Subject: Gas dosing valve for our deposition tools

Hello,

We build atomic layer deposition tools and need a normally closed, air-operated diaphragm valve with its own solenoid pilot valve. It pulses precursor vapour and purge gas into the reactor. We would take about 5,000 a year. This is a premium part, and reliability comes before price.

It must fit our gas panel. Both ends are 1/4 inch female face-seal connections with their sealing beads 70.6 mm apart, on an axis 11.2 mm above the panel. Four M5 screws come up from below on a 25.4 mm circle, at 45° to the flow. Fittings included, we have 120 mm of height and 60 mm front to back. Keep it under 500 g. The wiring side differs between positions, so the pilot must turn by hand and stay put. It should survive a 100 N push at its top.

The gases are nitrogen, water vapour, trimethylaluminium and titanium tetrachloride, from vacuum to 10 bar. Wetted metal needs Ra 0.15 µm or better, and nothing in the gas may shed particles or hold vapour between doses. Helium leakage must stay below 1 × 10⁻⁹ mbar·l/s, to the room and across the closed valve.

We need a flow coefficient (Cv) of at least 0.2, which you can trim so that valves match. Doses go down to 50 ms, and we expect ten million of them. Site air is 3.5 to 6 bar. The supply is 24 V DC, at 5 W at most.

Some positions run at 100 °C and are baked at 180 °C. There we can take the electrical unit off, pipe air in from elsewhere and keep it on during the bake. The drive must be replaceable without opening the gas space.

Regards,
Gas systems purchasing

The designer's answer:

**What the dose asks of the valve**

The valve has to close without air, so a spring makes the seal and air only opens it. The hard cases are opening at 3.5 bar, closing against 10 bar of gas, and ten million flexings of the diaphragm. Cv 0.2 needs about 5.7 mm² of throat at a discharge coefficient of 0.6. Round a 4.9 mm seat bore that is a gap of 0.37 mm. The diaphragm rises less there than at its middle, so I take 0.55 mm of stroke, which is meant to leave room for trimming.

**A gas path with nothing to hide in**

Gas enters through a 4.6 mm passage, rises through a 4.1 mm hole in the middle of the seat, crosses a shallow chamber 19 mm wide and drops into a second 4.1 mm hole. That hole sits 7.2 mm off centre, so it just fits between the seat's lip and the chamber wall. Only the body, two glands, the seat and the lower diaphragm touch gas.

The body is 316L, milled from cold-drawn bar, with its boss turned and threaded. A casting could carry pores that leak and outgas. Drilled passages must be straight and must meet, and that shapes the block.

Each connection nut has to be captive behind a 12.65 mm collar, yet its back bore is only 9.1 mm. It cannot pass the collar of a one-piece body. So the glands are turned separately, the nuts go on from behind, and the glands are butt welded to stubs of equal 0.875 mm wall. The nuts are 19.05 mm across flats. Their corners reach 11.0 mm from the axis and clear the panel by 0.2 mm.

**Two thin diaphragms**

The diaphragm rolls from a 0.6 mm dome onto a button with a 46 mm crown radius, a curvature change of 0.035 per mm. Bending stress in a 0.1 mm ply is 206,000 × 0.05 × 0.035 / 0.69 = 520 MPa. A single 0.2 mm ply would see twice that, too near its 1250 MPa yield for millions of cycles. So there are two 0.1 mm plies of spring-hard nickel alloy C-22, stamped and stretched. Stretching tension adds to the bending, and I estimate 740 MPa at worst.

The seat is turned PFA, which resists these gases. Its land is 36.6 mm², so a 300 N spring presses it at about 8 MPa. It sits in a groove, under a lip staked over its edge, with only the top 0.5 mm free.

**Closing the gas space separately from the drive**

If the actuator clamped the diaphragm, removing it would open the line. A bonnet nut does the clamping instead, and the actuator screws into the top of that nut. The nut presses a hardened 17-4PH bonnet onto the diaphragm rims, a metal joint with no rubber.

At 35 N m and a friction of 0.10, the nut gives 35,000 / (0.14 + 0.10 × 24.2) = 13.7 kN, where 24.2 mm adds up the friction radii of thread and shoulder. Gas at 10 bar lifts with only 1 × 284 mm² = 284 N. A PTFE film keeps the nut's friction low, but at 0.05 the clamp reaches about 26 kN. The nut's skirt is 1.4 mm thick at its thinnest, and in strain-hardened 316 of 450 MPa yield I estimate that it gives way slightly above 18 kN. So the nut is turned from hot-rolled XM-19, a stainless steel of 725 MPa yield that expands with heat much as the body does. The same skirt then holds to 18 × 725 / 450 = 29 kN at room temperature.

The body's ledge takes those 26 kN on the 71 mm² under the bonnet's face, which is 366 MPa. Annealed 316L yields at 170 MPa, so the body's bar is cold drawn to a yield of at least 450 MPa. The gland welds soften only the stubs, well below the ledge.

**Force from 3.5 bar in a narrow drive**

The spring is 3.2 mm stainless wire, 22 mm outside, with three active coils. Its rate is 70,000 × 3.2⁴ / (8 × 18.8³ × 3) = 46 N/mm. Compressed 6.5 mm it gives 299 N, and 324 N at full lift.

One piston could open it, but for the force I want it needs a 42 mm bore and a 48 mm cylinder. That also pushes the pilot outwards, and the valve grows to 63 mm front to back. Two stacked pistons of 32 and 30 mm fit in a 37.8 mm cylinder. Their net area is 754 + 657 − 50 = 1360 mm², which gives 476 N at 3.5 bar. That covers the 324 N of spring and the 40 N I allow for seal friction.

Air comes down through the hollow stems and leaves by cross holes under each piston. A divider between the pistons keeps pressure off the lower one's back. The stems guide, and the rims run clear of their bores, so only O-rings touch the large bores. The six FKM O-rings inside have 1.5 mm cord in 1.25 mm of depth, a 17% squeeze.

A hollow screw in the cap stops the upper stem. It sets the lift and so trims the flow, and a lock nut holds it.

Cylinder, cap, pistons and divider are turned from 6061-T6. They hold about 37 cm³ of metal. In steel they would add some 190 g and take the valve past 500 g. The pistons, the divider and the cap's skirt and bores are hard anodised for wear, and the cylinder is anodised blue. The coat takes up room, so the sliding fits are cut for it.

**Where the pilot goes**

The pilot is a bought 3/2 valve, 24 V and 4 W, 51 mm tall. On top of the cap it would bring the height to 140 mm. It therefore hangs beside the cylinder on a bracket, with a short polyurethane tube and two bought push-in elbows.

The bracket is a stamped and bent ring of 3 mm 316 round the bonnet nut's hub. An O-ring of 2 mm cord, squeezed to 1.5 mm under the cylinder, presses it onto a nylon washer. It turns by hand and stays by friction. A 100 N push at the pilot's top acts 47 mm above the lower screw hole, where 18 mm of the tab's width is left. That is 4,700 / (18 × 3² / 6), about 174 MPa.

**Order of assembly**

1. Slide the nuts onto the glands, weld the glands to the body, electropolish the passages, then press in and stake the seat.
2. Lay in both diaphragms, dry, then the bonnet with its button. Tighten the bonnet nut to 35 N m.
3. Put washer and bracket round the hub.
4. Load the cylinder with bushing, lower piston, divider, upper piston and spring. Screw in the cap to 25 N m.
5. Fit the bracket's O-ring and screw the actuator into the bonnet nut at 10 N m, so that this joint undoes first.
6. Bed in the seat, run the adjuster down to the stem and back by the lift, and lock it.
7. Fit the pilot with its elbow already tight, then the cap elbow and tube.

**Check against the brief**

- **Connections, axis and mounting:** met, with 70.6 mm between beads, the axis at 11.2 mm and four M5 threads on 25.4 mm at 45°.
- **Room:** met in height, and in depth with the pilot in front. It is 108 mm high, of 120 mm allowed. It is 53 mm front to back with the pilot in front, and at most 56 mm at any angle. The customer's supply fitting and plug can add to that when the pilot is turned, and the 60 mm includes them, so the turned positions stay open until both are chosen and measured.
- **Mass:** met, estimated at about 0.45 kg against 0.5 kg.
- **Turning pilot:** met for turning, which takes about 33 N at the pilot, 27.5 mm out. Its hold rests on rubber friction, estimated at 0.9 N m, and is to be tested.
- **100 N push:** met for the bracket, 174 MPa against 205 MPa for annealed 316. The bought pilot's own joints are to be tested.
- **Gases and finish:** the finish is met on body and glands, with a specified Ra of 0.13 µm against 0.15 µm, and is to be measured on the electropolished diaphragm. No spring, thread, rubber or grease lies in the gas, but particles and vapour left between doses are to be tested.
- **Vacuum to 10 bar, and leakage:** to be tested. With 10 bar in the chamber and seal friction, I estimate 110 N left on the seat.
- **Cv:** the open throat is about 7 mm², or Cv 0.25 before losses in the passages. With the two 4.1 mm holes at the same coefficient it falls to 1 / √(1/7² + 2/13.2²) = 5.6 mm², just short of 5.7 mm². So Cv 0.2 isn't shown, and the holes or the throat must grow unless a flow test proves the coefficient too low.
- **Trim:** the adjuster sets the lift, at 0.5 mm a turn, and is reached by taking out the cap's elbow. Whether valves can be matched above Cv 0.2 depends on the flow just given.
- **50 ms doses and ten million cycles:** to be tested.
- **Air supply:** met on force, 476 N against 364 N at the lowest pressure. The pilot's maker must still confirm that it takes 6 bar.
- **Electrical supply:** met, 24 V and 4 W against 5 W.
- **100 °C and the 180 °C bake:** not yet met, as the bonnet nut's skirt must first be made thicker, and then to be tested. The pilot is good only to 50 °C, so it comes off with its elbows, tube, bracket and nylon washer. For the last two the drive has to be unscrewed once. The valve must be baked open.
- **Drive replaceable with the gas space shut:** met towards the room. The closing spring goes with the drive, so the two ports are then open to each other. Before the drive is unscrewed, a shut-off valve upstream must therefore be locked shut and the line purged, and before release the customer has to confirm that the panel has one.
- **Price and 5,000 a year:** not costed, and capacity not worked out. Both need suppliers' quotes before release.

Two weak spots remain. The seat's 8 MPa is close to what unconfined PFA bears when hot, so creep there needs a hot cycle test. The bonnet nut's clamp depends on friction: at 26 kN the nut is only a tenth below its estimated yield, and nut and body are both weaker at 180 °C. Such steels lose more than that tenth by then, so the nut's skirt must be made thicker and the ledge checked at its hot yield. That joint then needs a hot cycle test too, clamped at 26 kN. At 13.7 kN the ledge bears only 13,700 / 71 = 193 MPa, too little for the cold-drawn steel to bed in, so the joint's helium leakage must be tested at that clamp as well. Trimethylaluminium catches fire in air, so the torque and the coating must still be controlled.

design.py (build123d, millimetres) builds the pieces and their assembly, and ends with product, the parts list, where each made piece names the folder of its shop programs. Its other words: bodies: what moves as one, the first standing still; joins: how the copies of a body hold; joints: a tree, each at 0 in the pose drawn; holds_by: the pair that keeps a setting, or hand, or load; stops: copies that meet at the end of a range; followers: pushed along until they touch; springs: their two ends; cables: drawn only; order: each copy with the way it comes from, and how far; show: about six seconds of the product at work; stands: false if it is held, hung or bolted down; mounted: what a wall, door or bench holds; bends: pressed aside as the other moves; part_of: the larger machine; yearly: how many are made in a year; spec: the ratings, loads, sizes and flows of such a product; harnesses: wires and cables with their ends, holds and runs, cut to length; tolerances: datums, sizes and fits that matter, by piece. Part 1 of 2:

FILE: design.py
"""Normally closed ALD diaphragm valve with a two-piston air actuator and a solenoid pilot."""
from math import radians, tan

from build123d import *


SPAN, HEIGHT, AXIS_Z = 70.6, 88.9, 11.2
LIFT = 0.55
BREAK = 0.3
SLOPE = tan(radians(30))  # lead-ins, dishes and the ends of hexagons
POINT = tan(radians(31))  # a drill's point

# Threads: major diameter, pitch
END_THREAD = 14.29, 1.411  # 9/16-18 UNF
MOUNT_THREAD = AIR_THREAD = 5, 0.8  # M5
PORT_THREAD, PORT_TAPER = (10.24, 0.941), 1 / 16  # 1/8-27 NPT: cut tapered, drawn plain at its mouth's size
BOSS_THREAD = 25.4, 0.907  # 1-28 UN
SPIGOT_THREAD = 17.46, 1.058  # 11/16-24 UNEF
CAP_THREAD = 35, 0.75
ADJUSTER_THREAD = 5, 0.5
SCREW_THREAD = 2.85, 0.635  # 4-40 UNC
COVER_THREAD = 2, 0.4
RELIEF_W = 2

# Body
BLOCK, BLOCK_H = 26.9, 21.5
DISH_D, DISH_DEEP, DISH_R = 18, 2.5, 1
ARROW_L, ARROW_W, ARROW_HEAD_L, ARROW_HEAD_W, ARROW_Z = 12.5, 2.2, 2.4, 4.6, 13
ARROW_LINE, ARROW_DEEP = 0.5, 0.1  # as fine as the smallest ball mill cuts
MOUNT_CIRCLE, MOUNT_DEEP, MOUNT_DRILL, MOUNT_DRILL_DEEP = 25.4, 6.4, 4.2, 7.8
BOSS_TOP, BOSS_RELIEF_D = 29.3, 24.1
RECESS_D, LEDGE_Z = 22, 28.1
CHAMBER_D, CHAMBER_Z = 19, 26.8
ORIFICE, OUTLET_X, OVERRUN = 4.1, 7.2, 1

# Seat, diaphragm, bonnet and button
SEAT_D, SEAT_BORE, SEAT_H, SEAT_PROUD, SEAT_PRESS = 9.2, 4.9, 2.3, 0.5, 0.08
SEAT_CONE_H, SEAT_LEAN, LIP = 1.3, 0.4, 0.4  # the body's lip is staked onto this cone
SEAT_TOP, SEAT_DISH = LEDGE_Z + 0.18, 0.12  # dished to the button's crown, so that the whole land bears
SEAT_Z, LIP_TOP = SEAT_TOP - SEAT_H, SEAT_TOP - SEAT_PROUD
DISC_D, FOIL, PLIES, DOME = 21.7, 0.1, 2, 0.6
BONNET_D, BONNET_H, BONNET_BORE, DOME_ROOM = 21.85, 3, 6, 0.7
BONNET_HUB_D, BONNET_HUB_TOP, BUTTON_H = 10, 4.6, 5
BUTTON_FLANGE_D, BUTTON_FLANGE_H, BUTTON_CROWN = 9.4, 1, 0.24  # the diaphragms roll on this R46 crown
BONNET_Z = LEDGE_Z + PLIES * FOIL

# Ends: face seal 1/4 female
GLAND_L = (SPAN - BLOCK) / 2
BORE, TUBE_D, TUBE_L, NECK_D = 4.6, 6.35, 6.35, 8.9
COLLAR_D, COLLAR_BACK, HEAD_D, HEAD_L = 12.65, 4.8, 11.4, 3
BEAD_CIRCLE, BEAD_H, BEAD_R = 7.85, 0.4, 1.2
END_AF, END_L, END_BACK_D, END_BACK_L, END_BACK_BORE = 19.05, 20.6, 18, 3.2, 9.1
END_MOUTH, END_CORE, END_THREAD_L = 12.7, 12.9, 10.2  # the plain core behind the thread centres the gasket
END_WALL = END_L - END_MOUTH - COLLAR_BACK
END_SLIDE = GLAND_L - COLLAR_BACK - END_WALL
LEAK_D, LEAK_MOUTH, LEAK_Z = 1.6, 2.4, 8.7

# O-ring glands: 17% squeeze
CORD, GLAND_DEEP, GROOVE_W, LAND = 1.5, 1.25, 2, 1.1
SEAL_H = GROOVE_W + 2 * LAND
PLAY = 0.08  # off each shaft that runs in a bore
COATED_PLAY = 0.1  # hard anodising takes half of it
RIM_PLAY = 0.3  # the stems guide the pistons, so that only their O-rings touch the large bores

# Bonnet nut and bracket
NUT_D, NUT_H = 28.4, 15.4
NUT_AF, NUT_FLATS_H = 25.4, 5.6  # for a 1 inch socket
NUT_DEEP, NUT_RELIEF_D, NUT_ROOM_D, NUT_ROOM_H = 8, 25.6, 18, 2.2
VENT_D, NUT_VENT_Z, NUT_VENT_AIM = 1.2, 9.4, -60
HUB_D, RING_BORE, RING_GAP, WASHER_D, WASHER_T = 21.7, 22, 0.5, 28, 0.8
BRAKE_BORE, BRAKE_CORD, BRAKE_W, BRAKE_DEEP = 25.5, 2, 2.7, 1  # this O-ring presses the bracket onto its washer
SHEET = 3
TAB_LEFT, TAB_RIGHT, TAB_H, TAB_R, RING_FLAT, TAB_ROOT_R = -7, 14, 23, 2, 14.8, 1.5
NUT_TOP = NUT_H + WASHER_T + SHEET + RING_GAP
NUT_Z = BONNET_Z + BONNET_H - NUT_DEEP
BRACKET_Z = NUT_Z + NUT_H + WASHER_T

# Cylinder, from its underside
ACTUATOR_D, CYLINDER_H, CYLINDER_R = 37.8, 38, 2.5
SPIGOT_L, SPIGOT_RELIEF_D, SPIGOT_LIP, SPIGOT_HOLE = 9.5, 16, 1, 6.5
FLOOR, BORE_TOP, SHOULDER_Z, CYLINDER_VENT_Z = 2.5, 7.2, 9.3, 7.9
LOWER_BORE, UPPER_BORE, SKIRT_BORE, STEM_BORE = 32, 30, 33.8, 8
CAP_THREAD_L, CYLINDER_RELIEF_D = 8, 35.2
LEAD, WELL = 0.6, 2.8  # depths of a seal's lead-in and of the cone round a cross hole
BUSH_BORE, BUSH_L, BUSH_LEAD, BUSH_PRESS = 6, 3.5, 0.5, 0.08
CYLINDER_Z = NUT_Z + NUT_TOP

# Pistons and divider, from their undersides
UNDER = 0.6  # clear beneath each piston when shut
DIVIDER_H, DIVIDER_FLANGE, DIVIDER_PLAY = 6.5, 1.5, 0.15
AIR_BORE, CROSS_D, CROSS_BELOW = 2.5, 1.5, 1.6
LOWER_STEM_L, UPPER_STEM_L, SPRING_HUB_D, SPRING_HUB_H = 7.5, 10.8, 15, 1.2
PUSHER_D = 5.8  # free in the pressed bushing, also when hot
ROD_SOCKET_D, ROD_IN = 8.1, 1.5  # the lower piston's rod centres the upper piston
LOWER_Z = CYLINDER_Z + FLOOR + UNDER
DIVIDER_Z = CYLINDER_Z + SHOULDER_Z
UPPER_Z = DIVIDER_Z + DIVIDER_H + UNDER
ROD_L = UPPER_Z + ROD_IN - LOWER_Z
STEM_D, PUSHER_L = STEM_BORE - COATED_PLAY, LOWER_Z - BONNET_Z - BUTTON_H
CROSS_HOLES = -CROSS_BELOW, ROD_L - ROD_IN - CROSS_BELOW
LOWER_SEALS = SEAL_H / 2 - LOWER_STEM_L, DIVIDER_Z - LOWER_Z + (LEAD + DIVIDER_H - WELL - LIFT) / 2
UPPER_SEAL, DIVIDER_SEAL = UPPER_STEM_L - SEAL_H / 2, DIVIDER_H - SEAL_H / 2

# Cap, from the end of its skirt
CAP_Z = DIVIDER_Z + DIVIDER_FLANGE + DIVIDER_PLAY
CAP_H, SKIRT_L = HEIGHT - CAP_Z, CYLINDER_Z + CYLINDER_H - CAP_Z
CAP_R = 1.5
PIN_D, PIN_CIRCLE, PIN_DEEP, PIN_ANGLE = 5, 27.6, 2.8, 30
ROOF, POCKET_D, CAP_BOSS_D, CAP_BOSS_Z = 3.8, 29.5, 15, 12
SKIRT_D, SKIRT_LEAD, SKIRT_SLOPE = SKIRT_BORE - COATED_PLAY, 1.2, tan(radians(20))
GUIDE_L, PORT_DEEP = 5.4, 7.5
PORT_DRILL = 8.95
PORT_FLOOR = CAP_H - PORT_DEEP - RELIEF_W
ADJUSTER_L, ADJUSTER_BORE, ADJUSTER_KEY, ADJUSTER_KEY_DEEP = 11, 2.45, 2.5, 3
LOCK_D, LOCK_H, LOCK_SLOT_W, LOCK_SLOT_DEEP = 7.7, 2.5, 1.5, 0.8
ADJUSTER_Z = UPPER_Z + UPPER_STEM_L + LIFT

# Closing spring: 46 N/mm in stainless wire, 300 N as fitted
SPRING_D, SPRING_WIRE, SPRING_COILS, SPRING_FREE = 22, 3.2, 3, 28
SPRING_Z = UPPER_Z + SEAL_H
SPRING_L = HEIGHT - ROOF - SPRING_Z

# Solenoid pilot, from the middle of its block's lower left edge
PILOT_X, PILOT_Y, PILOT_Z = -2.8, -27.5, 42.3
PILOT_W, PILOT_T, PILOT_BLOCK_H, COIL_H, COVER_H = 19.5, 10, 20, 25, 6
PILOT_HOLES, PILOT_HOLE_D = [(3.3, 4), (4.8, 16)], 3.2
OUT_PORT_Z, OPEN_PORTS_Z, AIR_PORT_DEEP = 9.8, (5.3, 16), 5
PANEL_AT, PANEL_W, PANEL_H, PANEL_DEEP = (15.5, 10), 6, 12.5, 0.3
LABEL_W, LABEL_H, LABEL_T, LABEL_Z = 18.5, 26.5, 0.1, 33.8
APRON_W, APRON_H = 4, 5.5
SOCKET_L, SOCKET_W, SOCKET_H, SOCKET_WALL, SOCKET_SEAM = 6.7, 9.4, 7.6, 1, -2
WINDOW_X, WINDOW_W, WINDOW_H = -3, 1, 2
CONTACT, CONTACT_HOLE, CONTACT_PITCH, CONTACT_ROOT, COVER_SCREW_L = 0.64, 0.6, 2.54, 3, 31
COVER_SCREWS, NOTCH, NOTCH_Z, COVER_HEAD_D, COVER_HEAD_H = [(17.3, -2.8), (2.2, 2.8)], 4.4, 4, 3.8, 1.4
OVERRIDE_X, OVERRIDE_D, OVERRIDE_H, OVERRIDE_SUNK, OVERRIDE_PUSH = 9.3, 3, 2, 0.7, 0.8
COVER_Z = PILOT_BLOCK_H + COIL_H
COVER_TIP_Z = COVER_Z + NOTCH_Z - COVER_SCREW_L
SCREW_L, SCREW_HEAD_D, SCREW_HEAD_H, SCREW_KEY = 12.7, 5.4, 1.5, 1.59
TAB_Y = PILOT_Y + PILOT_T / 2
TAB_HOLES = [(PILOT_X + x, PILOT_Z + z - BRACKET_Z) for x, z in PILOT_HOLES]

# Push-in elbows for 1/8 inch tube
HOSE_D, HOSE_L = 3.2, 51  # between the barrels
HOSE_IN, ELBOW_BORE = 9, 2
ELBOW_D, ELBOW_LEG, ELBOW_FOOT_D, ELBOW_FOOT_H = 6.4, 3.8, 8, 1
BARREL_D, BARREL_FROM, BARREL_TO = 8.6, 4, 13.4
RELEASE_D, RELEASE_T, RELEASE_NECK_D, REACH = 7.4, 1, 5, 15
SWIVEL_D, SWIVEL_L, BARB_D = 4, 2, 4.8
CAP_STUD_IN, CAP_STUD_OUT, CAP_STUD_NECK_D, CAP_STUD_H = 4.5, 3, 9.4, 10.8
CAP_HEX_AF, CAP_HEX_Z, PILOT_HEX_AF, PILOT_HEX_Z, STUD_HEX_H = 11, 5.5, 8, 1, 4.2
PILOT_STUD_IN, PILOT_STUD_SEAL_D = 3.5, 7.5
CAP_ELBOW_AIM, PILOT_ELBOW_LEAN = 205, 12

UP = (Align.CENTER, Align.CENTER, Align.MIN)
DOWN = (Align.CENTER, Align.CENTER, Align.MAX)
CUT = Mode.SUBTRACT


def rod(d, z0, z1, mode=Mode.ADD):
    with Locations((0, 0, z0)):
        Cylinder(d / 2, z1 - z0, align=UP, mode=mode)


def bore(d, z0, z1):
    rod(d, z0, z1, CUT)


def ring_cut(inner, outer, z0, z1):
    with BuildPart(mode=Mode.PRIVATE) as ring:
        rod(outer, z0, z1)
        bore(inner, z0, z1)
    add(ring.part, mode=CUT)


def seal_groove(bore_d, z):
    ring_cut(bore_d - 2 * GLAND_DEEP, bore_d, z - GROOVE_W / 2, z + GROOVE_W / 2)


def lead_in(d, z, depth, slope=SLOPE):
    """A mouth at z, which narrows to d at z + depth."""
    with Locations(Plane((0, 0, z), x_dir=(1, 0, 0), z_dir=(0, 0, depth))):
        Cone(d / 2 + abs(depth) * slope, d / 2, abs(depth), align=UP, mode=CUT)


def drilled(d, at, along, depth):
    with Locations(Plane(at, z_dir=along)):
        bore(d, 0, depth)
        with Locations((0, 0, depth)):
            Cone(d / 2, 0, d / 2 * POINT, align=UP, mode=CUT)


def rims(piece, *places):
    """The round edges at the given (diameter, height) places."""
    return [e for e in piece.edges().filter_by(GeomType.CIRCLE) for d, z in places
            if abs(e.radius - d / 2) < 1e-3 and (e.arc_center - Vector(0, 0, z)).length < 1e-3]


def hexagon(af, z0, z1, face_d):
    """A hexagon whose ends are turned off at 30 degrees."""
    drop = (af - face_d / 2) * SLOPE
    with BuildPart(mode=Mode.PRIVATE) as prism:
        with BuildSketch(Plane.XY.offset(z0)):
            RegularPolygon(af / 2, 6, major_radius=False)
        extrude(amount=z1 - z0)
        with BuildSketch(Plane.XZ):
            Polygon((face_d / 2, z0), (af, z0), (af, z0 + drop), align=None)
            Polygon((face_d / 2, z1), (af, z1 - drop), (af, z1), align=None)
        revolve(axis=Axis.Z, mode=CUT)
    add(prism.part)


def swivel(place, mode=Mode.ADD):
    """The barbed spigot that an elbow is snapped onto."""
    play = PLAY if mode == CUT else 0
    with Locations(place):
        rod(SWIVEL_D + play, 0, SWIVEL_L, mode)
        with Locations((0, 0, SWIVEL_L)):
            Cone((BARB_D + play) / 2, (SWIVEL_D + play) / 2, SWIVEL_L / 2, align=DOWN, mode=mode)


def arrow_corners():
    tip, neck = ARROW_L / 2, ARROW_L / 2 - ARROW_HEAD_L
    half = [(-tip, ARROW_W / 2), (neck, ARROW_W / 2), (neck, ARROW_HEAD_W / 2)]
    return [(x, ARROW_Z - w) for x, w in half] + [(tip, ARROW_Z)] + [(x, ARROW_Z + w) for x, w in half[::-1]]


def make_body(staked=True):
    lip_root = SEAT_TOP - SEAT_CONE_H
    lean = SEAT_LEAN * (LIP_TOP - lip_root) / SEAT_CONE_H if staked else 0
    with BuildPart() as body:
        Box(BLOCK, BLOCK, BLOCK_H, align=UP)
        # A dish round each weld stub
        face, floor = BLOCK / 2, BLOCK / 2 - DISH_DEEP
        with BuildSketch(Plane.XY.offset(AXIS_Z)) as dish:
            Polygon((floor, TUBE_D / 2), (face, TUBE_D / 2), (face, DISH_D / 2),
                    (floor, DISH_D / 2 - DISH_DEEP * SLOPE), align=None)
            fillet(dish.vertices().group_by(Axis.X)[0], DISH_R)
            mirror(about=Plane.YZ)
        revolve(axis=Axis((0, 0, AXIS_Z), (1, 0, 0)), mode=CUT)
        # Boss, diaphragm ledge, chamber and seat groove
        rod(BOSS_RELIEF_D, BLOCK_H, BLOCK_H + RELIEF_W)
        rod(BOSS_THREAD[0], BLOCK_H + RELIEF_W, BOSS_TOP)
        bore(RECESS_D, LEDGE_Z, BOSS_TOP)
        chamfer(rims(body, (BOSS_THREAD[0], BOSS_TOP)), 2 * BREAK)
        chamfer(rims(body, (RECESS_D, BOSS_TOP)), BREAK)
        bore(CHAMBER_D, LIP_TOP, LEDGE_Z)
        ring_cut(SEAT_BORE, CHAMBER_D, CHAMBER_Z, LIP_TOP)
        ring_cut(SEAT_BORE, SEAT_D, SEAT_Z, CHAMBER_Z)
        with BuildSketch(Plane.XZ), Locations((SEAT_D / 2, 0)):
            Polygon((0, CHAMBER_Z), (LIP, CHAMBER_Z), (LIP, lip_root), (LIP - lean, LIP_TOP),
                    (-lean, LIP_TOP), (0, lip_root), align=None)
        revolve(axis=Axis.Z)
        # Inlet through the seat, outlet beside it
        for side, x in (-1, 0), (1, OUTLET_X):
            drilled(BORE, (side * face, 0, AXIS_Z), (-side, 0, 0), face - x + OVERRUN)
            drilled(ORIFICE, (x, 0, LEDGE_Z), (0, 0, -1), LEDGE_Z - AXIS_Z)
        for hole in PolarLocations(MOUNT_CIRCLE / 2, 4, 45):
            drilled(MOUNT_DRILL, hole.position, (0, 0, 1), MOUNT_DRILL_DEEP)
            with Locations(hole):
                bore(MOUNT_THREAD[0], 0, MOUNT_DEEP)
        # Engraved flow arrow
        with BuildSketch(Plane.XZ.offset(face)):
            arrow = Polygon(*arrow_corners(), align=None)
            offset(amount=ARROW_LINE / 2)
            offset(arrow, amount=-ARROW_LINE / 2, mode=CUT)
        extrude(amount=-ARROW_DEEP, mode=CUT)
    return body.part


def make_gland():
    collar, head, face = GLAND_L - COLLAR_BACK, GLAND_L - HEAD_L, GLAND_L - BEAD_H
    with BuildPart() as gland:
        rod(TUBE_D, 0, TUBE_L)
        rod(NECK_D, TUBE_L, collar)
        rod(COLLAR_D, collar, head)
        rod(HEAD_D, head, face)
        chamfer(rims(gland, (NECK_D, TUBE_L)), 2 * BREAK)
        chamfer(rims(gland, (HEAD_D, face), (COLLAR_D, collar)), BREAK)
        with Locations((0, 0, GLAND_L - BEAD_R)):
            Torus(BEAD_CIRCLE / 2, BEAD_R)
        bore(BORE, 0, GLAND_L)
    return gland.part


def make_end_nut():
    thread_end = END_L - END_THREAD_L
    with BuildPart() as nut:
        hexagon(END_AF, END_BACK_L, END_L, END_BACK_D)
        rod(END_BACK_D, 0, END_BACK_L)
        bore(END_BACK_BORE, 0, END_WALL)
        bore(END_CORE, END_WALL, END_L)
        bore(END_THREAD[0], thread_end, END_L)
        chamfer(rims(nut, (END_BACK_D, 0), (END_BACK_BORE, 0), (END_BACK_BORE, END_WALL)), BREAK)
        chamfer(rims(nut, (END_THREAD[0], END_L)), 2 * BREAK)
        with Locations(*[Plane((0, side * END_AF / 2, LEAK_Z), z_dir=(0, side, 0)) for side in (-1, 1)]):
            CounterSinkHole(LEAK_D / 2, LEAK_MOUTH / 2, END_AF / 2, 90)
    return nut.part


def make_seat():
    r = (SEAT_D + SEAT_PRESS) / 2
    with BuildPart() as seat:
        with BuildSketch(Plane.XZ):
            Polygon((SEAT_BORE / 2, 0), (r - BREAK * SLOPE, 0), (r, BREAK), (r, SEAT_H - SEAT_CONE_H),
                    (SEAT_D / 2 - SEAT_LEAN, SEAT_H), (SEAT_BORE / 2, SEAT_H - SEAT_DISH), align=None)
        revolve(axis=Axis.Z)
    return seat.part


def make_diaphragm():  # the button presses this free dome down onto the seat
    r = CHAMBER_D / 2
    with BuildPart() as diaphragm:
        with BuildSketch(Plane.XZ):
            with BuildLine():
                TangentArc((0, DOME), (r, 0), tangent=(1, 0))
                Polyline((r, 0), (DISC_D / 2, 0), (DISC_D / 2, FOIL), (r, FOIL))
                TangentArc((0, DOME + FOIL), (r, FOIL), tangent=(1, 0))
                Line((0, DOME + FOIL), (0, DOME))
            make_face()
        revolve(axis=Axis.Z)
    return diaphragm.part


def make_bonnet(stock=0):  # clamping face and bore are ground
    guide, guide_z = BONNET_BORE - 2 * stock, BUTTON_FLANGE_H + LIFT + BREAK
    with BuildPart() as bonnet:
        rod(BONNET_D, -stock, BONNET_H)
        rod(BONNET_HUB_D, BONNET_H, BONNET_HUB_TOP)
        # A hollow that backs the domes under pressure
        with Locations((0, 0, DOME_ROOM)):
            Sphere(CHAMBER_D ** 2 / (8 * DOME_ROOM) + DOME_ROOM / 2, align=DOWN, mode=CUT)
        bore(BUTTON_FLANGE_D + 2 * BREAK, 0, guide_z)
        bore(guide, 0, BONNET_HUB_TOP)
        chamfer(rims(bonnet, (BONNET_D, -stock), (BONNET_D, BONNET_H), (BONNET_HUB_D, BONNET_HUB_TOP), (guide, guide_z)), BREAK)
    return bonnet.part


def make_button():
    r = BUTTON_FLANGE_D / 2
    with BuildPart() as button:
        with BuildSketch(Plane.XZ):
            with BuildLine():
                TangentArc((0, 0), (r, BUTTON_CROWN), tangent=(1, 0))
                Polyline((r, BUTTON_CROWN), (r, BUTTON_FLANGE_H), (0, BUTTON_FLANGE_H), (0, 0))
            make_face()
        revolve(axis=Axis.Z)
        rod(BONNET_BORE - PLAY, BUTTON_FLANGE_H, BUTTON_H)
        fillet(rims(button, (BUTTON_FLANGE_D, BUTTON_CROWN)), BREAK)
        chamfer(rims(button, (BONNET_BORE - PLAY, BUTTON_H)), BREAK)
    return button.part


def make_bonnet_nut():
    with BuildPart() as nut:
        rod(NUT_D, 0, NUT_H)
        rod(HUB_D, NUT_H, NUT_TOP)
        bore(BOSS_THREAD[0], 0, NUT_DEEP)
        bore(NUT_RELIEF_D, NUT_DEEP - RELIEF_W, NUT_DEEP)
        bore(NUT_ROOM_D, NUT_DEEP, NUT_DEEP + NUT_ROOM_H)
        bore(SPIGOT_THREAD[0], NUT_DEEP, NUT_TOP)
        chamfer(rims(nut, (NUT_D, 0), (NUT_D, NUT_H), (HUB_D, NUT_TOP), (BOSS_THREAD[0], 0),
                     (SPIGOT_THREAD[0], NUT_TOP)), BREAK)
        with BuildSketch(Plane.XY.offset(NUT_H)):
            Circle(NUT_D)
            RegularPolygon(NUT_AF / 2, 6, major_radius=False, mode=CUT)
        extrude(amount=-NUT_FLATS_H, mode=CUT)
        drilled(VENT_D, (-NUT_D / 2, 0, NUT_VENT_Z), (1, 0, 0), NUT_D / 2)
    return nut.part


def make_cylinder(grooved=True):
    thread_end = CYLINDER_H - CAP_THREAD_L
    with BuildPart() as cylinder:
        rod(ACTUATOR_D, 0, CYLINDER_H)
        rod(SPIGOT_RELIEF_D, -RELIEF_W, 0)
        rod(SPIGOT_THREAD[0], -SPIGOT_L, -RELIEF_W)
        fillet(rims(cylinder, (ACTUATOR_D, 0)), CYLINDER_R)
        chamfer(rims(cylinder, (SPIGOT_THREAD[0], -SPIGOT_L)), (SPIGOT_THREAD[0] - SPIGOT_RELIEF_D) / 2)
        bore(SPIGOT_HOLE, -SPIGOT_L, FLOOR)
        bore(STEM_BORE, SPIGOT_LIP - SPIGOT_L, FLOOR)
        bore(LOWER_BORE, FLOOR, SHOULDER_Z)
        bore(SKIRT_BORE, SHOULDER_Z, CYLINDER_H)
        bore(CYLINDER_RELIEF_D, thread_end - RELIEF_W, thread_end)
        bore(CAP_THREAD[0], thread_end, CYLINDER_H)
        chamfer(rims(cylinder, (CAP_THREAD[0], CYLINDER_H)), BREAK)
        if grooved:
            ring_cut(BRAKE_BORE, BRAKE_BORE + 2 * BRAKE_W, 0, BRAKE_DEEP)
        lead_in(STEM_BORE, FLOOR, -WELL)
        # The bore is relieved at the vent, so that the piston's O-ring passes it uncut
        bore(LOWER_BORE + 2 * LEAD * SLOPE, BORE_TOP, SHOULDER_Z)
        lead_in(LOWER_BORE, BORE_TOP, -LEAD)
        drilled(VENT_D, (0, ACTUATOR_D / 2, CYLINDER_VENT_Z), (0, -1, 0), ACTUATOR_D / 2)
    return cylinder.part


def make_bushing():  # captive between the spigot's lip and the stem's shoulder
    with BuildPart() as bushing:
        rod(STEM_BORE + BUSH_PRESS, 0, BUSH_L)
        chamfer(bushing.edges().filter_by(GeomType.CIRCLE), BUSH_LEAD)
        bore(BUSH_BORE, 0, BUSH_L)
    return bushing.part


def make_lower_piston():
    d = LOWER_BORE - RIM_PLAY
    with BuildPart() as piston:
        rod(d, 0, SEAL_H)
        rod(STEM_D, -LOWER_STEM_L, ROD_L)
        rod(PUSHER_D, -PUSHER_L, -LOWER_STEM_L)
        chamfer(rims(piston, (d, 0), (d, SEAL_H), (STEM_D, -LOWER_STEM_L), (STEM_D, ROD_L), (PUSHER_D, -PUSHER_L)), BREAK)
        seal_groove(LOWER_BORE, SEAL_H / 2)
        for z in LOWER_SEALS:
            seal_groove(STEM_BORE, z)
        drilled(AIR_BORE, (0, 0, ROD_L), (0, 0, -1), ROD_L + CROSS_BELOW + OVERRUN)
        with Locations(*[Plane.XZ * Pos(0, z) for z in CROSS_HOLES]):
            Cylinder(CROSS_D / 2, STEM_BORE, mode=CUT)
    return piston.part


def make_divider():
    plug = UPPER_BORE - COATED_PLAY
    with BuildPart() as divider:
        rod(SKIRT_D, 0, DIVIDER_FLANGE)
        rod(plug, DIVIDER_FLANGE, DIVIDER_H)
        chamfer(rims(divider, (plug, DIVIDER_H)), BREAK)
        chamfer(rims(divider, (SKIRT_D, 0)), BREAK / 2)
        seal_groove(UPPER_BORE, DIVIDER_SEAL)
        bore(STEM_BORE, 0, DIVIDER_H)
        lead_in(STEM_BORE, 0, LEAD)
        lead_in(STEM_BORE, DIVIDER_H, -WELL)
    return divider.part


def make_upper_piston():
    d, hub_top = UPPER_BORE - RIM_PLAY, SEAL_H + SPRING_HUB_H
    with BuildPart() as piston:
        rod(d, 0, SEAL_H)
        rod(SPRING_HUB_D, SEAL_H, hub_top)
        rod(STEM_D, hub_top, UPPER_STEM_L)
        chamfer(rims(piston, (d, 0), (d, SEAL_H), (SPRING_HUB_D, hub_top), (STEM_D, UPPER_STEM_L)), BREAK)
        seal_groove(UPPER_BORE, SEAL_H / 2)
        seal_groove(STEM_BORE, UPPER_SEAL)
        bore(AIR_BORE, 0, UPPER_STEM_L)
        bore(ROD_SOCKET_D, 0, ROD_IN)
    return piston.part


def make_spring():
    with BuildPart() as spring:
        rod(SPRING_D, 0, SPRING_L)
        bore(SPRING_D - 2 * SPRING_WIRE, 0, SPRING_L)
    return spring.part


def make_cap(pocketed=True):
    thread_start = SKIRT_L - CAP_THREAD_L
    with BuildPart() as cap:
        rod(SKIRT_D, 0, SKIRT_L)
        rod(CAP_THREAD[0], thread_start, SKIRT_L - RELIEF_W)
        rod(ACTUATOR_D, SKIRT_L, CAP_H)
        fillet(rims(cap, (ACTUATOR_D, CAP_H)), CAP_R)
        chamfer(rims(cap, (SKIRT_D, 0), (CAP_THREAD[0], thread_start)), BREAK)
        # Upper piston's bore, spring pocket and stem guide
        bore(UPPER_BORE, 0, CAP_BOSS_Z)
        if pocketed:
            ring_cut(CAP_BOSS_D, POCKET_D, CAP_BOSS_Z, CAP_H - ROOF)
        bore(STEM_BORE, CAP_BOSS_Z, CAP_BOSS_Z + GUIDE_L)
        lead_in(UPPER_BORE, 0, SKIRT_LEAD, SKIRT_SLOPE)
        lead_in(STEM_BORE, CAP_BOSS_Z, LEAD)
        # Air port over the adjuster's thread
        bore(ADJUSTER_THREAD[0], CAP_BOSS_Z, CAP_H)
        bore(PORT_THREAD[0], PORT_FLOOR, CAP_H)
        chamfer(rims(cap, (PORT_THREAD[0], CAP_H)), BREAK)
        with Locations((0, 0, CAP_H)), PolarLocations(PIN_CIRCLE / 2, 2):
            CounterSinkHole(PIN_D / 2, PIN_D / 2 + BREAK, PIN_DEEP, 90)
            Hole(VENT_D / 2, ROOF)  # vents the spring pocket
    return cap.part


def make_adjuster():  # the stem's upper stop; air passes through it
    with BuildPart() as adjuster:
        rod(ADJUSTER_THREAD[0], 0, ADJUSTER_L)
        chamfer(adjuster.edges().filter_by(GeomType.CIRCLE), BREAK)
        bore(ADJUSTER_BORE, 0, ADJUSTER_L)
        with BuildSketch(Plane.XY.offset(ADJUSTER_L)):
            RegularPolygon(ADJUSTER_KEY / 2, 6, major_radius=False)
        extrude(amount=-ADJUSTER_KEY_DEEP, mode=CUT)
    return adjuster.part


def make_lock_nut():  # a tubular driver turns it by its slot while a key holds the adjuster
    with BuildPart() as nut:
        rod(LOCK_D, 0, LOCK_H)
        chamfer(nut.edges().filter_by(GeomType.CIRCLE), BREAK)
        bore(ADJUSTER_THREAD[0], 0, LOCK_H)
        with Locations((0, 0, LOCK_H)):
            Box(LOCK_SLOT_W, 2 * LOCK_D, LOCK_SLOT_DEEP, align=DOWN, mode=CUT)
    return nut.part


def make_washer():
    with BuildPart() as washer:
        rod(WASHER_D, 0, WASHER_T)
        bore(RING_BORE, 0, WASHER_T)
    return washer.part


def make_bracket():
    bend_y = TAB_Y + 2 * SHEET
    with BuildPart() as bracket:
        with BuildSketch() as ring:
            Circle(ACTUATOR_D / 2)
            split(bisect_by=Plane.XZ.offset(RING_FLAT), keep=Keep.BOTTOM)
            with Locations((TAB_LEFT, 0)):
                Rectangle(TAB_RIGHT - TAB_LEFT, -bend_y, align=(Align.MIN, Align.MAX))
            fillet(ring.vertices().filter_by_position(Axis.Y, bend_y + BREAK, -RING_BORE / 2), TAB_ROOT_R)
            Circle(RING_BORE / 2, mode=CUT)
        extrude(amount=SHEET)
        # The tab is bent up behind the pilot
        revolve(bracket.faces().sort_by(Axis.Y)[0], Axis((0, bend_y, 2 * SHEET), (-1, 0, 0)), 90)
        extrude(bracket.faces().sort_by(Axis.Z)[-1], TAB_H - 2 * SHEET)
        fillet(bracket.edges().filter_by(Axis.Y).group_by(Axis.Z)[-1], TAB_R)
        with BuildSketch(Plane.XZ.offset(-TAB_Y)), Locations(*TAB_HOLES):
            Circle(SCREW_THREAD[0] / 2)
        extrude(amount=-SHEET, mode=CUT)
    return bracket.part


def make_o_ring(middle_d, cord=CORD):
    with BuildPart() as ring:
        Torus(middle_d / 2, cord / 2)
    return ring.part


def make_screw():
    with BuildPart() as screw:
        with BuildSketch(Plane.XZ):
            with BuildLine():
                Polyline((SCREW_KEY * 0.7, SCREW_HEAD_H), (0, SCREW_HEAD_H), (0, 0), (SCREW_HEAD_D / 2, 0),
                         (SCREW_HEAD_D / 2, BREAK))
                RadiusArc((SCREW_KEY * 0.7, SCREW_HEAD_H), (SCREW_HEAD_D / 2, BREAK), SCREW_THREAD[0])
            make_face()
        revolve(axis=Axis.Z)
        rod(SCREW_THREAD[0], -SCREW_L, 0)
        with BuildSketch(Plane.XY.offset(SCREW_HEAD_H)):
            RegularPolygon(SCREW_KEY / 2, 6, major_radius=False)
        extrude(amount=BREAK - SCREW_HEAD_H, mode=CUT)
    return screw.part


def make_pilot_block():
    front = Plane.XZ.offset(PILOT_T / 2)
    ports = [Plane((0, 0, OUT_PORT_Z), z_dir=(-1, 0, 0))]
    ports += [Plane((PILOT_W, 0, z), z_dir=(1, 0, 0)) for z in OPEN_PORTS_Z]
    with BuildPart() as block:
        with Locations((PILOT_W / 2, 0, 0)):
            Box(PILOT_W, PILOT_T, PILOT_BLOCK_H, align=UP)
        fillet(block.edges().filter_by(Axis.Z), BREAK)
        with BuildSketch(front), Locations(PANEL_AT):
            Rectangle(PANEL_W, PANEL_H)
        extrude(amount=-PANEL_DEEP, mode=CUT)
        with Locations(front), Locations(*PILOT_HOLES):
            Hole(PILOT_HOLE_D / 2)
        with Locations(*ports):
            CounterSinkHole(AIR_THREAD[0] / 2, AIR_THREAD[0] / 2 + BREAK, AIR_PORT_DEEP, 90)
        with Locations(*COVER_SCREWS):
            bore(COVER_THREAD[0], COVER_TIP_Z - BREAK / 2, PILOT_BLOCK_H)
    return block.part


def make_pilot_coil():
    with BuildPart() as coil:
        with BuildSketch(), Locations((PILOT_W / 2, 0)):
            RectangleRounded(PILOT_W, PILOT_T, BREAK)
        extrude(amount=COIL_H)
        with Locations(*COVER_SCREWS):
            bore(COVER_THREAD[0] + PLAY, 0, COIL_H)
    return coil.part


def make_pilot_label():
    with BuildPart() as label:
        with BuildSketch(Plane.XZ):
            RectangleRounded(LABEL_W, LABEL_H, 2 * BREAK)
        extrude(amount=LABEL_T)
    return label.part


def make_pilot_cover():
    with BuildPart() as cover:
        with BuildSketch(Plane.XZ):
            Polygon((-APRON_W, -APRON_H), (0, -APRON_H), (0, 0), (PILOT_W, 0), (PILOT_W, COVER_H),
                    (-APRON_W, COVER_H), align=None)
        extrude(amount=PILOT_T / 2, both=True)
        fillet(cover.edges().group_by(Axis.Z)[-1], 2 * BREAK)
        # Notches for the two cover screws, one open to a corner and one to the back
        (x1, y1), (x2, y2) = COVER_SCREWS
        with BuildSketch(Plane.XY.offset(NOTCH_Z)):
            with Locations((x1 + NOTCH / 2, y1 - NOTCH / 2)):
                RectangleRounded(2 * NOTCH, 2 * NOTCH, NOTCH / 2)
            with Locations((x2, y2 + NOTCH / 2)):
                SlotOverall(2 * NOTCH, NOTCH, rotation=90)
        extrude(amount=COVER_H, mode=CUT)
        with Locations(*COVER_SCREWS):
            bore(COVER_THREAD[0] + PLAY, 0, NOTCH_Z)
        with Locations((OVERRIDE_X, 0, COVER_H)):
            CounterSinkHole(OVERRIDE_D / 2, OVERRIDE_D / 2 + BREAK, OVERRIDE_SUNK + OVERRIDE_H + OVERRIDE_PUSH, 90)
        # Socket with its latch window and seam
        with BuildSketch(Plane.XZ.offset(PILOT_T / 2)), Locations((WINDOW_X, 0)):
            Rectangle(WINDOW_W, WINDOW_H)
        extrude(amount=-SOCKET_WALL, mode=CUT)
        with BuildSketch(Plane.YZ.offset(-APRON_W)):
            RectangleRounded(SOCKET_W, SOCKET_H, BREAK)
            Rectangle(SOCKET_W - 2 * SOCKET_WALL, SOCKET_H - 2 * SOCKET_WALL, mode=CUT)
            with Locations((-SOCKET_W / 2, SOCKET_SEAM), (SOCKET_W / 2, SOCKET_SEAM)):
                Rectangle(2 * BREAK, BREAK, mode=CUT)
        extrude(amount=-SOCKET_L)
        with BuildSketch(Plane.YZ.offset(-APRON_W)), GridLocations(CONTACT_PITCH, 0, 2, 1):
            Rectangle(CONTACT_HOLE, CONTACT_HOLE)
        extrude(amount=CONTACT_ROOT, mode=CUT)
    return cover.part


def make_contact():  # one for each end of the coil
    with BuildPart() as contact:
        Box(CONTACT_ROOT + SOCKET_L - SOCKET_WALL, CONTACT, CONTACT, align=(Align.MAX, Align.CENTER, Align.CENTER))
    return contact.part


def make_cover_screw():  # draws cover and coil onto the block
    with BuildPart() as screw:
        rod(COVER_THREAD[0], -COVER_SCREW_L, 0)
        rod(COVER_HEAD_D, 0, COVER_HEAD_H)
        fillet(rims(screw, (COVER_HEAD_D, COVER_HEAD_H)), COVER_HEAD_H / 2)
        with BuildSketch(Plane.XY.offset(COVER_HEAD_H)), PolarLocations(0, 2, 0, 180):
            Rectangle(COVER_HEAD_D / 2, 2 * BREAK)
        extrude(amount=BREAK - COVER_HEAD_H, mode=CUT)
    return screw.part


def make_override():
    with BuildPart() as button:
        rod(OVERRIDE_D - PLAY, 0, OVERRIDE_H)
        fillet(rims(button, (OVERRIDE_D - PLAY, OVERRIDE_H)), BREAK)
    return button.part


def make_elbow():
    with BuildPart() as elbow:
        Sphere(ELBOW_D / 2)
        rod(ELBOW_D, 0, BARREL_FROM)
        rod(BARREL_D, BARREL_FROM, BARREL_TO)
        rod(RELEASE_NECK_D, BARREL_TO, REACH)
        rod(RELEASE_D, REACH - RELEASE_T, REACH)
        chamfer(rims(elbow, (BARREL_D, BARREL_FROM)), RELEASE_T)
        fillet(rims(elbow, (BARREL_D, BARREL_TO), (RELEASE_D, REACH)), BREAK)
        with Locations(Plane.YZ):
            rod(ELBOW_D - PLAY, 0, ELBOW_LEG)
            rod(ELBOW_FOOT_D, ELBOW_LEG - ELBOW_FOOT_H, ELBOW_LEG)
            swivel(Location((0, 0, ELBOW_LEG), (180, 0, 0)), CUT)
            bore(ELBOW_BORE, 0, ELBOW_LEG)
        bore(AIR_BORE, -AIR_BORE / 2, REACH)
        bore(HOSE_D + BREAK, BARREL_TO - HOSE_IN, REACH)  # without its seal and grip ring
    return elbow.part


def make_cap_stud():
    with BuildPart() as stud:
        rod(PORT_THREAD[0], -CAP_STUD_IN, CAP_STUD_OUT)
        chamfer(stud.edges().filter_by(GeomType.CIRCLE), BREAK)
        rod(CAP_STUD_NECK_D, CAP_STUD_OUT, CAP_HEX_Z)
        hexagon(CAP_HEX_AF, CAP_HEX_Z, CAP_HEX_Z + STUD_HEX_H, CAP_HEX_AF - BREAK)
        rod(ELBOW_FOOT_D, CAP_HEX_Z, CAP_STUD_H)
        swivel((0, 0, CAP_STUD_H))
        bore(ELBOW_BORE, -CAP_STUD_IN, CAP_STUD_H + SWIVEL_L)
    return stud.part


def make_pilot_stud():
    top = PILOT_HEX_Z + STUD_HEX_H
    with BuildPart() as stud:
        rod(AIR_THREAD[0], -PILOT_STUD_IN, 0)
        rod(PILOT_STUD_SEAL_D, 0, PILOT_HEX_Z)
        hexagon(PILOT_HEX_AF, PILOT_HEX_Z, top, PILOT_HEX_AF - BREAK)
        swivel((0, 0, top))
        bore(ELBOW_BORE, -PILOT_STUD_IN, top + SWIVEL_L)
    return stud.part

ENDS = [Plane((side * BLOCK / 2, 0, AXIS_Z), x_dir=(0, 1, 0), z_dir=(side, 0, 0)).location for side in (-1, 1)]
PILOT = Location((PILOT_X, PILOT_Y, PILOT_Z))
PILOT_PORT = PILOT * Location((0, 0, OUT_PORT_Z), (0, -90, 0))
CAP_PORT = Location((0, 0, HEIGHT))
PILOT_ELBOW = PILOT_PORT * Location((0, 0, PILOT_HEX_Z + STUD_HEX_H + ELBOW_LEG), PILOT_ELBOW_LEAN) * Rot(Y=90)
CAP_ELBOW = CAP_PORT * Location((0, 0, CAP_STUD_H + ELBOW_LEG), CAP_ELBOW_AIM) * Rot(Y=90)

if __name__ == "__main__":
    gland, end_nut, diaphragm, elbow = make_gland(), make_end_nut(), make_diaphragm(), make_elbow()
    screw, cover_screw, contact = make_screw(), make_cover_screw(), make_contact()
    stem_ring, upper_ring = make_o_ring(STEM_BORE - GLAND_DEEP), make_o_ring(UPPER_BORE - GLAND_DEEP)
    stem_seals = [LOWER_Z + z for z in LOWER_SEALS] + [UPPER_Z + UPPER_SEAL]
    assembly = Compound(children=[
        Location() * make_body(),  # Body-1
        *[end * gland for end in ENDS],  # Gland
        *[end * Location((0, 0, END_SLIDE)) * end_nut for end in ENDS],  # End nut
        Location((0, 0, SEAT_Z)) * make_seat(),  # Seat-1
        *[Location((0, 0, LEDGE_Z + ply * FOIL)) * diaphragm for ply in range(PLIES)],  # Diaphragm
        Location((0, 0, BONNET_Z)) * make_button(),  # Button-1
        Location((0, 0, BONNET_Z)) * make_bonnet(),  # Bonnet-1
        Location((0, 0, NUT_Z), NUT_VENT_AIM) * make_bonnet_nut(),  # Bonnet nut-1
        Location((0, 0, BRACKET_Z - WASHER_T)) * make_washer(),  # Bracket washer-1
        Location((0, 0, BRACKET_Z)) * make_bracket(),  # Bracket-1
        Location((0, 0, CYLINDER_Z + (BRAKE_DEEP - RING_GAP) / 2)) * make_o_ring(BRAKE_BORE + BRAKE_CORD, BRAKE_CORD),  # Bracket O-ring-1
        Location((0, 0, CYLINDER_Z)) * make_cylinder(),  # Cylinder-1
        Location((0, 0, CYLINDER_Z - SPIGOT_L + SPIGOT_LIP)) * make_bushing(),  # Bushing-1
        Location((0, 0, LOWER_Z)) * make_lower_piston(),  # Lower piston-1
        Location((0, 0, DIVIDER_Z)) * make_divider(),  # Divider-1
        Location((0, 0, UPPER_Z)) * make_upper_piston(),  # Upper piston-1
        Location((0, 0, LOWER_Z + SEAL_H / 2)) * make_o_ring(LOWER_BORE - GLAND_DEEP),  # Lower O-ring-1
        *[Location((0, 0, z)) * upper_ring for z in (DIVIDER_Z + DIVIDER_SEAL, UPPER_Z + SEAL_H / 2)],  # Upper O-ring
        *[Location((0, 0, z)) * stem_ring for z in stem_seals],  # Stem O-ring
        Location((0, 0, SPRING_Z)) * make_spring(),  # Spring-1
        Location((0, 0, ADJUSTER_Z)) * make_adjuster(),  # Flow adjuster-1
        Location((0, 0, CAP_Z + PORT_FLOOR)) * make_lock_nut(),  # Lock nut-1
        Location((0, 0, CAP_Z), PIN_ANGLE) * make_cap(),  # Cap-1
        PILOT * make_pilot_block(),  # Pilot block-1
        PILOT * Location((0, 0, PILOT_BLOCK_H)) * make_pilot_coil(),  # Pilot coil-1
        PILOT * Location((PILOT_W / 2, -PILOT_T / 2, LABEL_Z)) * make_pilot_label(),  # Pilot label-1
        PILOT * Location((0, 0, COVER_Z)) * make_pilot_cover(),  # Pilot cover-1
        *[PILOT * Location((x, y, COVER_Z + NOTCH_Z)) * cover_screw for x, y in COVER_SCREWS],  # Pilot cover screw
        *[PILOT * Location((CONTACT_ROOT - APRON_W, side * CONTACT_PITCH / 2, COVER_Z)) * contact for side in (-1, 1)],  # Pilot contact
        PILOT * Location((OVERRIDE_X, 0, COVER_Z + COVER_H - OVERRIDE_SUNK - OVERRIDE_H)) * make_override(),  # Pilot override-1
        *[PILOT * Location((x, -PILOT_T / 2, z), (90, 0, 0)) * screw for x, z in PILOT_HOLES],  # Screw
        PILOT_PORT * Rot(Z=30) * make_pilot_stud(),  # Pilot elbow stud-1
        PILOT_ELBOW * elbow,  # Pilot elbow-1
        CAP_PORT * Rot(Z=-10) * make_cap_stud(),  # Cap elbow stud-1
        CAP_ELBOW * elbow,  # Cap elbow-1
    ])


def thread(male, size, start, end):
    """A thread between two points, or between two heights on the piece's axis."""
    start, end = [p if isinstance(p, tuple) else (0, 0, p) for p in (start, end)]
    return {"male": male, "d": size[0], "pitch": size[1], "from": start, "to": end}


def made(folder, material, finish, *threads, **more):
    return {"folder": folder, "material": material, "finish": finish, "threads": threads, **more}


def bought(name, material, finish, grams, *threads):
    return {"bought": name, "material": material, "finish": finish, "grams": grams, "threads": threads}


def o_ring(inside, cord=CORD):
    return {"bought": f"ORING {inside}x{cord}", "material": "rubber FKM", "finish": "black rubber"}


def fine(*fits, faces=(), ra=0.4):
    """A closely held piece, with its fitting, sealing or wetted rounds as (diameter, height, class), and points on such faces."""
    rounds = [{"at": (d / 2, 0, z), "size": size, "ra": ra} for d, z, size in fits]
    return {"general": "ISO 2768-fH", "features": rounds + [{"at": at, "place": 0.05, "ra": ra} for at in faces]}


def put(*copies, way=(0, 0, 1), travel=40):
    return {"put": copies, "from": way, "travel": travel}


def group(name, first, *steps):
    return {"group": name, "steps": [{"put": [first]}, *steps]}


def hose_end(copy, place):
    return {"on": copy, "by": "fitting", "at": (place * Pos(Z=BARREL_TO - HOSE_IN)).position, "out": place.z_axis.direction}


def hose_grip(copy, place):
    return {"by": copy, "at": (place * Pos(Z=BARREL_TO)).position, "along": place.z_axis.direction}


WETTED, STAINLESS, ALUMINIUM = "stainless steel 316L", "stainless steel 316", "aluminium 6061-T6"
WETTED_RA = 0.13
FOIL_ALLOY, FOIL_TEMPER = "nickel alloy C-22", "cold rolled spring hard, yield 1250 MPa at least"
BODY_TEMPER = "cold drawn bar, yield 450 MPa at least"  # the ledge bears the bonnet nut's whole clamp
NUT_ALLOY = "stainless steel XM-19"
NUT_TEMPER = "hot rolled bar, not annealed, yield 725 MPa at least"  # the bonnet nut's skirt is thin
WETTED_COPIES = ["Body-1", "Gland-1", "Gland-2", "Seat-1", "Diaphragm-1"]
PILOT_UNIT = "solenoid pilot valve 3/2, M5, 24 V DC 4 W, closed at rest, with two-pin socket"
CAP_FITTING = "push-in elbow 1/8 NPT with sealant, 3.2 mm tube, swivelling, 10 bar"
PILOT_FITTING = "push-in elbow M5, 3.2 mm tube, swivelling, 10 bar"
PILOT_COPIES = ["Pilot block-1", "Pilot coil-1", "Pilot label-1", "Pilot cover-1",
                "Pilot cover screw-1", "Pilot cover screw-2", "Pilot contact-1", "Pilot contact-2"]
LEFT, RIGHT, FRONT, BELOW = (-1, 0, 0), (1, 0, 0), (0, -1, 0), (0, 0, -1)

product = {
    "name": "ALD diaphragm valve with solenoid pilot",
    "yearly": 5000,
    "pieces": {
        "Body": made("body", WETTED, "stainless", thread(True, BOSS_THREAD, BLOCK_H + RELIEF_W, BOSS_TOP), set=True,
                     temper=BODY_TEMPER),
        "Gland": made("gland", WETTED, "stainless"),
        "End nut": made("end_nut", STAINLESS, "stainless", thread(False, END_THREAD, END_L, END_L - END_THREAD_L)),
        "Seat": made("seat", "PFA", "white plastic"),
        "Diaphragm": made("diaphragm", FOIL_ALLOY, "stainless", temper=FOIL_TEMPER, flexible=True),
        "Button": made("button", STAINLESS, "stainless"),
        "Bonnet": made("bonnet", "stainless steel 17-4PH", "stainless"),
        "Bonnet nut": made("bonnet_nut", NUT_ALLOY, "stainless", thread(False, BOSS_THREAD, 0, NUT_DEEP - RELIEF_W),
                           thread(False, SPIGOT_THREAD, NUT_TOP, NUT_DEEP + NUT_ROOM_H), temper=NUT_TEMPER),
        "Bracket washer": made("washer", "PA6", "white plastic"),
        "Bracket": made("bracket", STAINLESS, "stainless"),
        "Cylinder": made("cylinder", ALUMINIUM, "#1c63b4 anodised", thread(True, SPIGOT_THREAD, -RELIEF_W, -SPIGOT_L),
                         thread(False, CAP_THREAD, CYLINDER_H, CYLINDER_H - CAP_THREAD_L)),
        "Bushing": made("bushing", "PTFE", "black plastic"),
        "Lower piston": made("lower_piston", ALUMINIUM, "grey hard anodised"),
        "Divider": made("divider", ALUMINIUM, "grey hard anodised"),
        "Upper piston": made("upper_piston", ALUMINIUM, "grey hard anodised"),
        "Spring": made("spring", "stainless spring steel 301", "stainless"),
        "Flow adjuster": made("adjuster", STAINLESS, "stainless", thread(True, ADJUSTER_THREAD, 0, ADJUSTER_L)),
        "Lock nut": made("lock_nut", STAINLESS, "stainless", thread(False, ADJUSTER_THREAD, 0, LOCK_H)),
        "Cap": made("cap", ALUMINIUM, "polished aluminium",
                    thread(True, CAP_THREAD, SKIRT_L - CAP_THREAD_L, SKIRT_L - RELIEF_W),
                    thread(False, ADJUSTER_THREAD, CAP_BOSS_Z + GUIDE_L, PORT_FLOOR),
                    thread(False, PORT_THREAD, CAP_H, CAP_H - PORT_DEEP)),
        "Lower O-ring": o_ring(29), "Upper O-ring": o_ring(27), "Stem O-ring": o_ring(5.5), "Bracket O-ring": o_ring(25, BRAKE_CORD),
        "Pilot block": bought(PILOT_UNIT, "aluminium", "aluminium", 10,
                              thread(False, AIR_THREAD, (0, 0, OUT_PORT_Z), (AIR_PORT_DEEP, 0, OUT_PORT_Z)),
                              *[thread(False, COVER_THREAD, (x, y, PILOT_BLOCK_H), (x, y, COVER_TIP_Z)) for x, y in COVER_SCREWS],
                              *[thread(False, AIR_THREAD, (PILOT_W, 0, z), (PILOT_W - AIR_PORT_DEEP, 0, z)) for z in OPEN_PORTS_Z]),
        "Pilot coil": bought(PILOT_UNIT, "steel over copper", "dark grey paint", 26),
        "Pilot label": bought(PILOT_UNIT, "PET", "white plastic", 0.1),
        "Pilot cover": bought(PILOT_UNIT, "PC", "#5c6062 plastic", 2),
        "Pilot cover screw": bought(PILOT_UNIT, "steel", "nickel", 0.8, thread(True, COVER_THREAD, -COIL_H, -COVER_SCREW_L)),
        "Pilot contact": bought(PILOT_UNIT, "brass", "tin", 0.02),
        "Pilot override": bought(PILOT_UNIT, "acetal (POM)", "#3c4042 plastic", 0.1),
        "Screw": bought("button head socket screw 4-40 x 1/2, with nylon locking patch", "stainless steel 304", "stainless", 0.7,
                        thread(True, SCREW_THREAD, 0, -SCREW_L)),
        "Pilot elbow stud": bought(PILOT_FITTING, "brass", "nickel", 2.5, thread(True, AIR_THREAD, 0, -PILOT_STUD_IN)),
        "Pilot elbow": bought(PILOT_FITTING, "PA6-GF30", "black plastic", 1.2),
        "Cap elbow stud": bought(CAP_FITTING, "brass", "nickel", 8, thread(True, PORT_THREAD, CAP_STUD_OUT, -CAP_STUD_IN)),
        "Cap elbow": bought(CAP_FITTING, "PA6-GF30", "black plastic", 1.2),
    },
    "bodies": {
        "valve": ["Body-1"],
        # The button is a loose piece that the diaphragm keeps against the stem
        "stem": ["Lower piston-1", "Button-1", "Lower O-ring-1", "Stem O-ring-1", "Stem O-ring-2"],
        "upper piston": ["Upper piston-1", "Upper O-ring-2", "Stem O-ring-3"],
        # The cap elbow swivels on its own stud, and only the air tube takes it round with the pilot
        "pilot": ["Bracket-1", *PILOT_COPIES, "Screw-1", "Screw-2", "Pilot elbow stud-1", "Pilot elbow-1", "Cap elbow-1"],
        "override": ["Pilot override-1"],
        "inlet nut": ["End nut-1"],
        "outlet nut": ["End nut-2"],
    },
    "joins": [
        ["Gland-1", "Body-1", "weld"], ["Gland-2", "Body-1", "weld"],  # orbital butt welds, without filler
        ["Body-1", "Seat-1", "stake"],
        ["Bushing-1", "Cylinder-1", "press"],
        ["Pilot elbow-1", "Pilot elbow stud-1", "snap"],  # it swivels there until the tube is fitted
        ["Pilot label-1", "Pilot coil-1", "glue"],
        ["Pilot contact-1", "Pilot cover-1", "press"], ["Pilot contact-2", "Pilot cover-1", "press"],
    ],
    "joints": [
        {"name": "lift", "type": "slide", "on": "valve", "moves": "stem", "at": [0, 0, LOWER_Z], "axis": [0, 0, 1],
         "range": [0, LIFT]},
        {"name": "upper lift", "type": "slide", "on": "valve", "moves": "upper piston", "at": [0, 0, UPPER_Z],
         "axis": [0, 0, 1], "range": [0, LIFT]},
        {"name": "aim", "type": "hinge", "on": "valve", "moves": "pilot", "at": [0, 0, BRACKET_Z + SHEET / 2],
         "axis": [0, 0, 1], "holds_by": ["Bracket O-ring-1", "Bracket-1"]},
        {"name": "override", "type": "slide", "on": "pilot", "moves": "override", "axis": BELOW, "range": [0, OVERRIDE_PUSH],
         "at": [PILOT_X + OVERRIDE_X, PILOT_Y, PILOT_Z + COVER_Z + NOTCH_Z]},
        *[{"name": name, "type": "turn-slide", "on": "valve", "moves": name, "axis": [-side, 0, 0], "range": [0, END_SLIDE],
           "at": [side * (BLOCK / 2 + END_SLIDE), 0, AXIS_Z]} for name, side in (("inlet nut", -1), ("outlet nut", 1))],
    ],
    # The lower stop is the seat, with the diaphragm pressed onto it; the diaphragm is drawn unpressed
    "stops": [{"joint": "upper lift", "at": LIFT, "between": ["Upper piston-1", "Flow adjuster-1"]}],
    "followers": [{"joint": "upper lift", "between": ["Upper piston-1", "Lower piston-1"], "toward": -1}],
    "bends": [["Diaphragm-1", "Button-1"], ["Diaphragm-2", "Button-1"]],
    "springs": [{"copy": "Spring-1", "from": ["upper piston", [0, 0, SPRING_Z]], "to": ["valve", [0, 0, SPRING_Z + SPRING_L]]}],
    "harnesses": [{
        "name": "Air tube",
        "ends": {"pilot": hose_end("Pilot elbow-1", PILOT_ELBOW), "cap": hose_end("Cap elbow-1", CAP_ELBOW)},
        "holds": {"pilot grip": hose_grip("Pilot elbow-1", PILOT_ELBOW), "cap grip": hose_grip("Cap elbow-1", CAP_ELBOW)},
        "runs": [["pilot", HOSE_IN, "pilot grip", HOSE_L, "cap grip", HOSE_IN, "cap"]],
        "cables": [{"kind": "clear PU hose 3.2x2", "d": HOSE_D, "from": "pilot", "to": "cap"}],
    }],
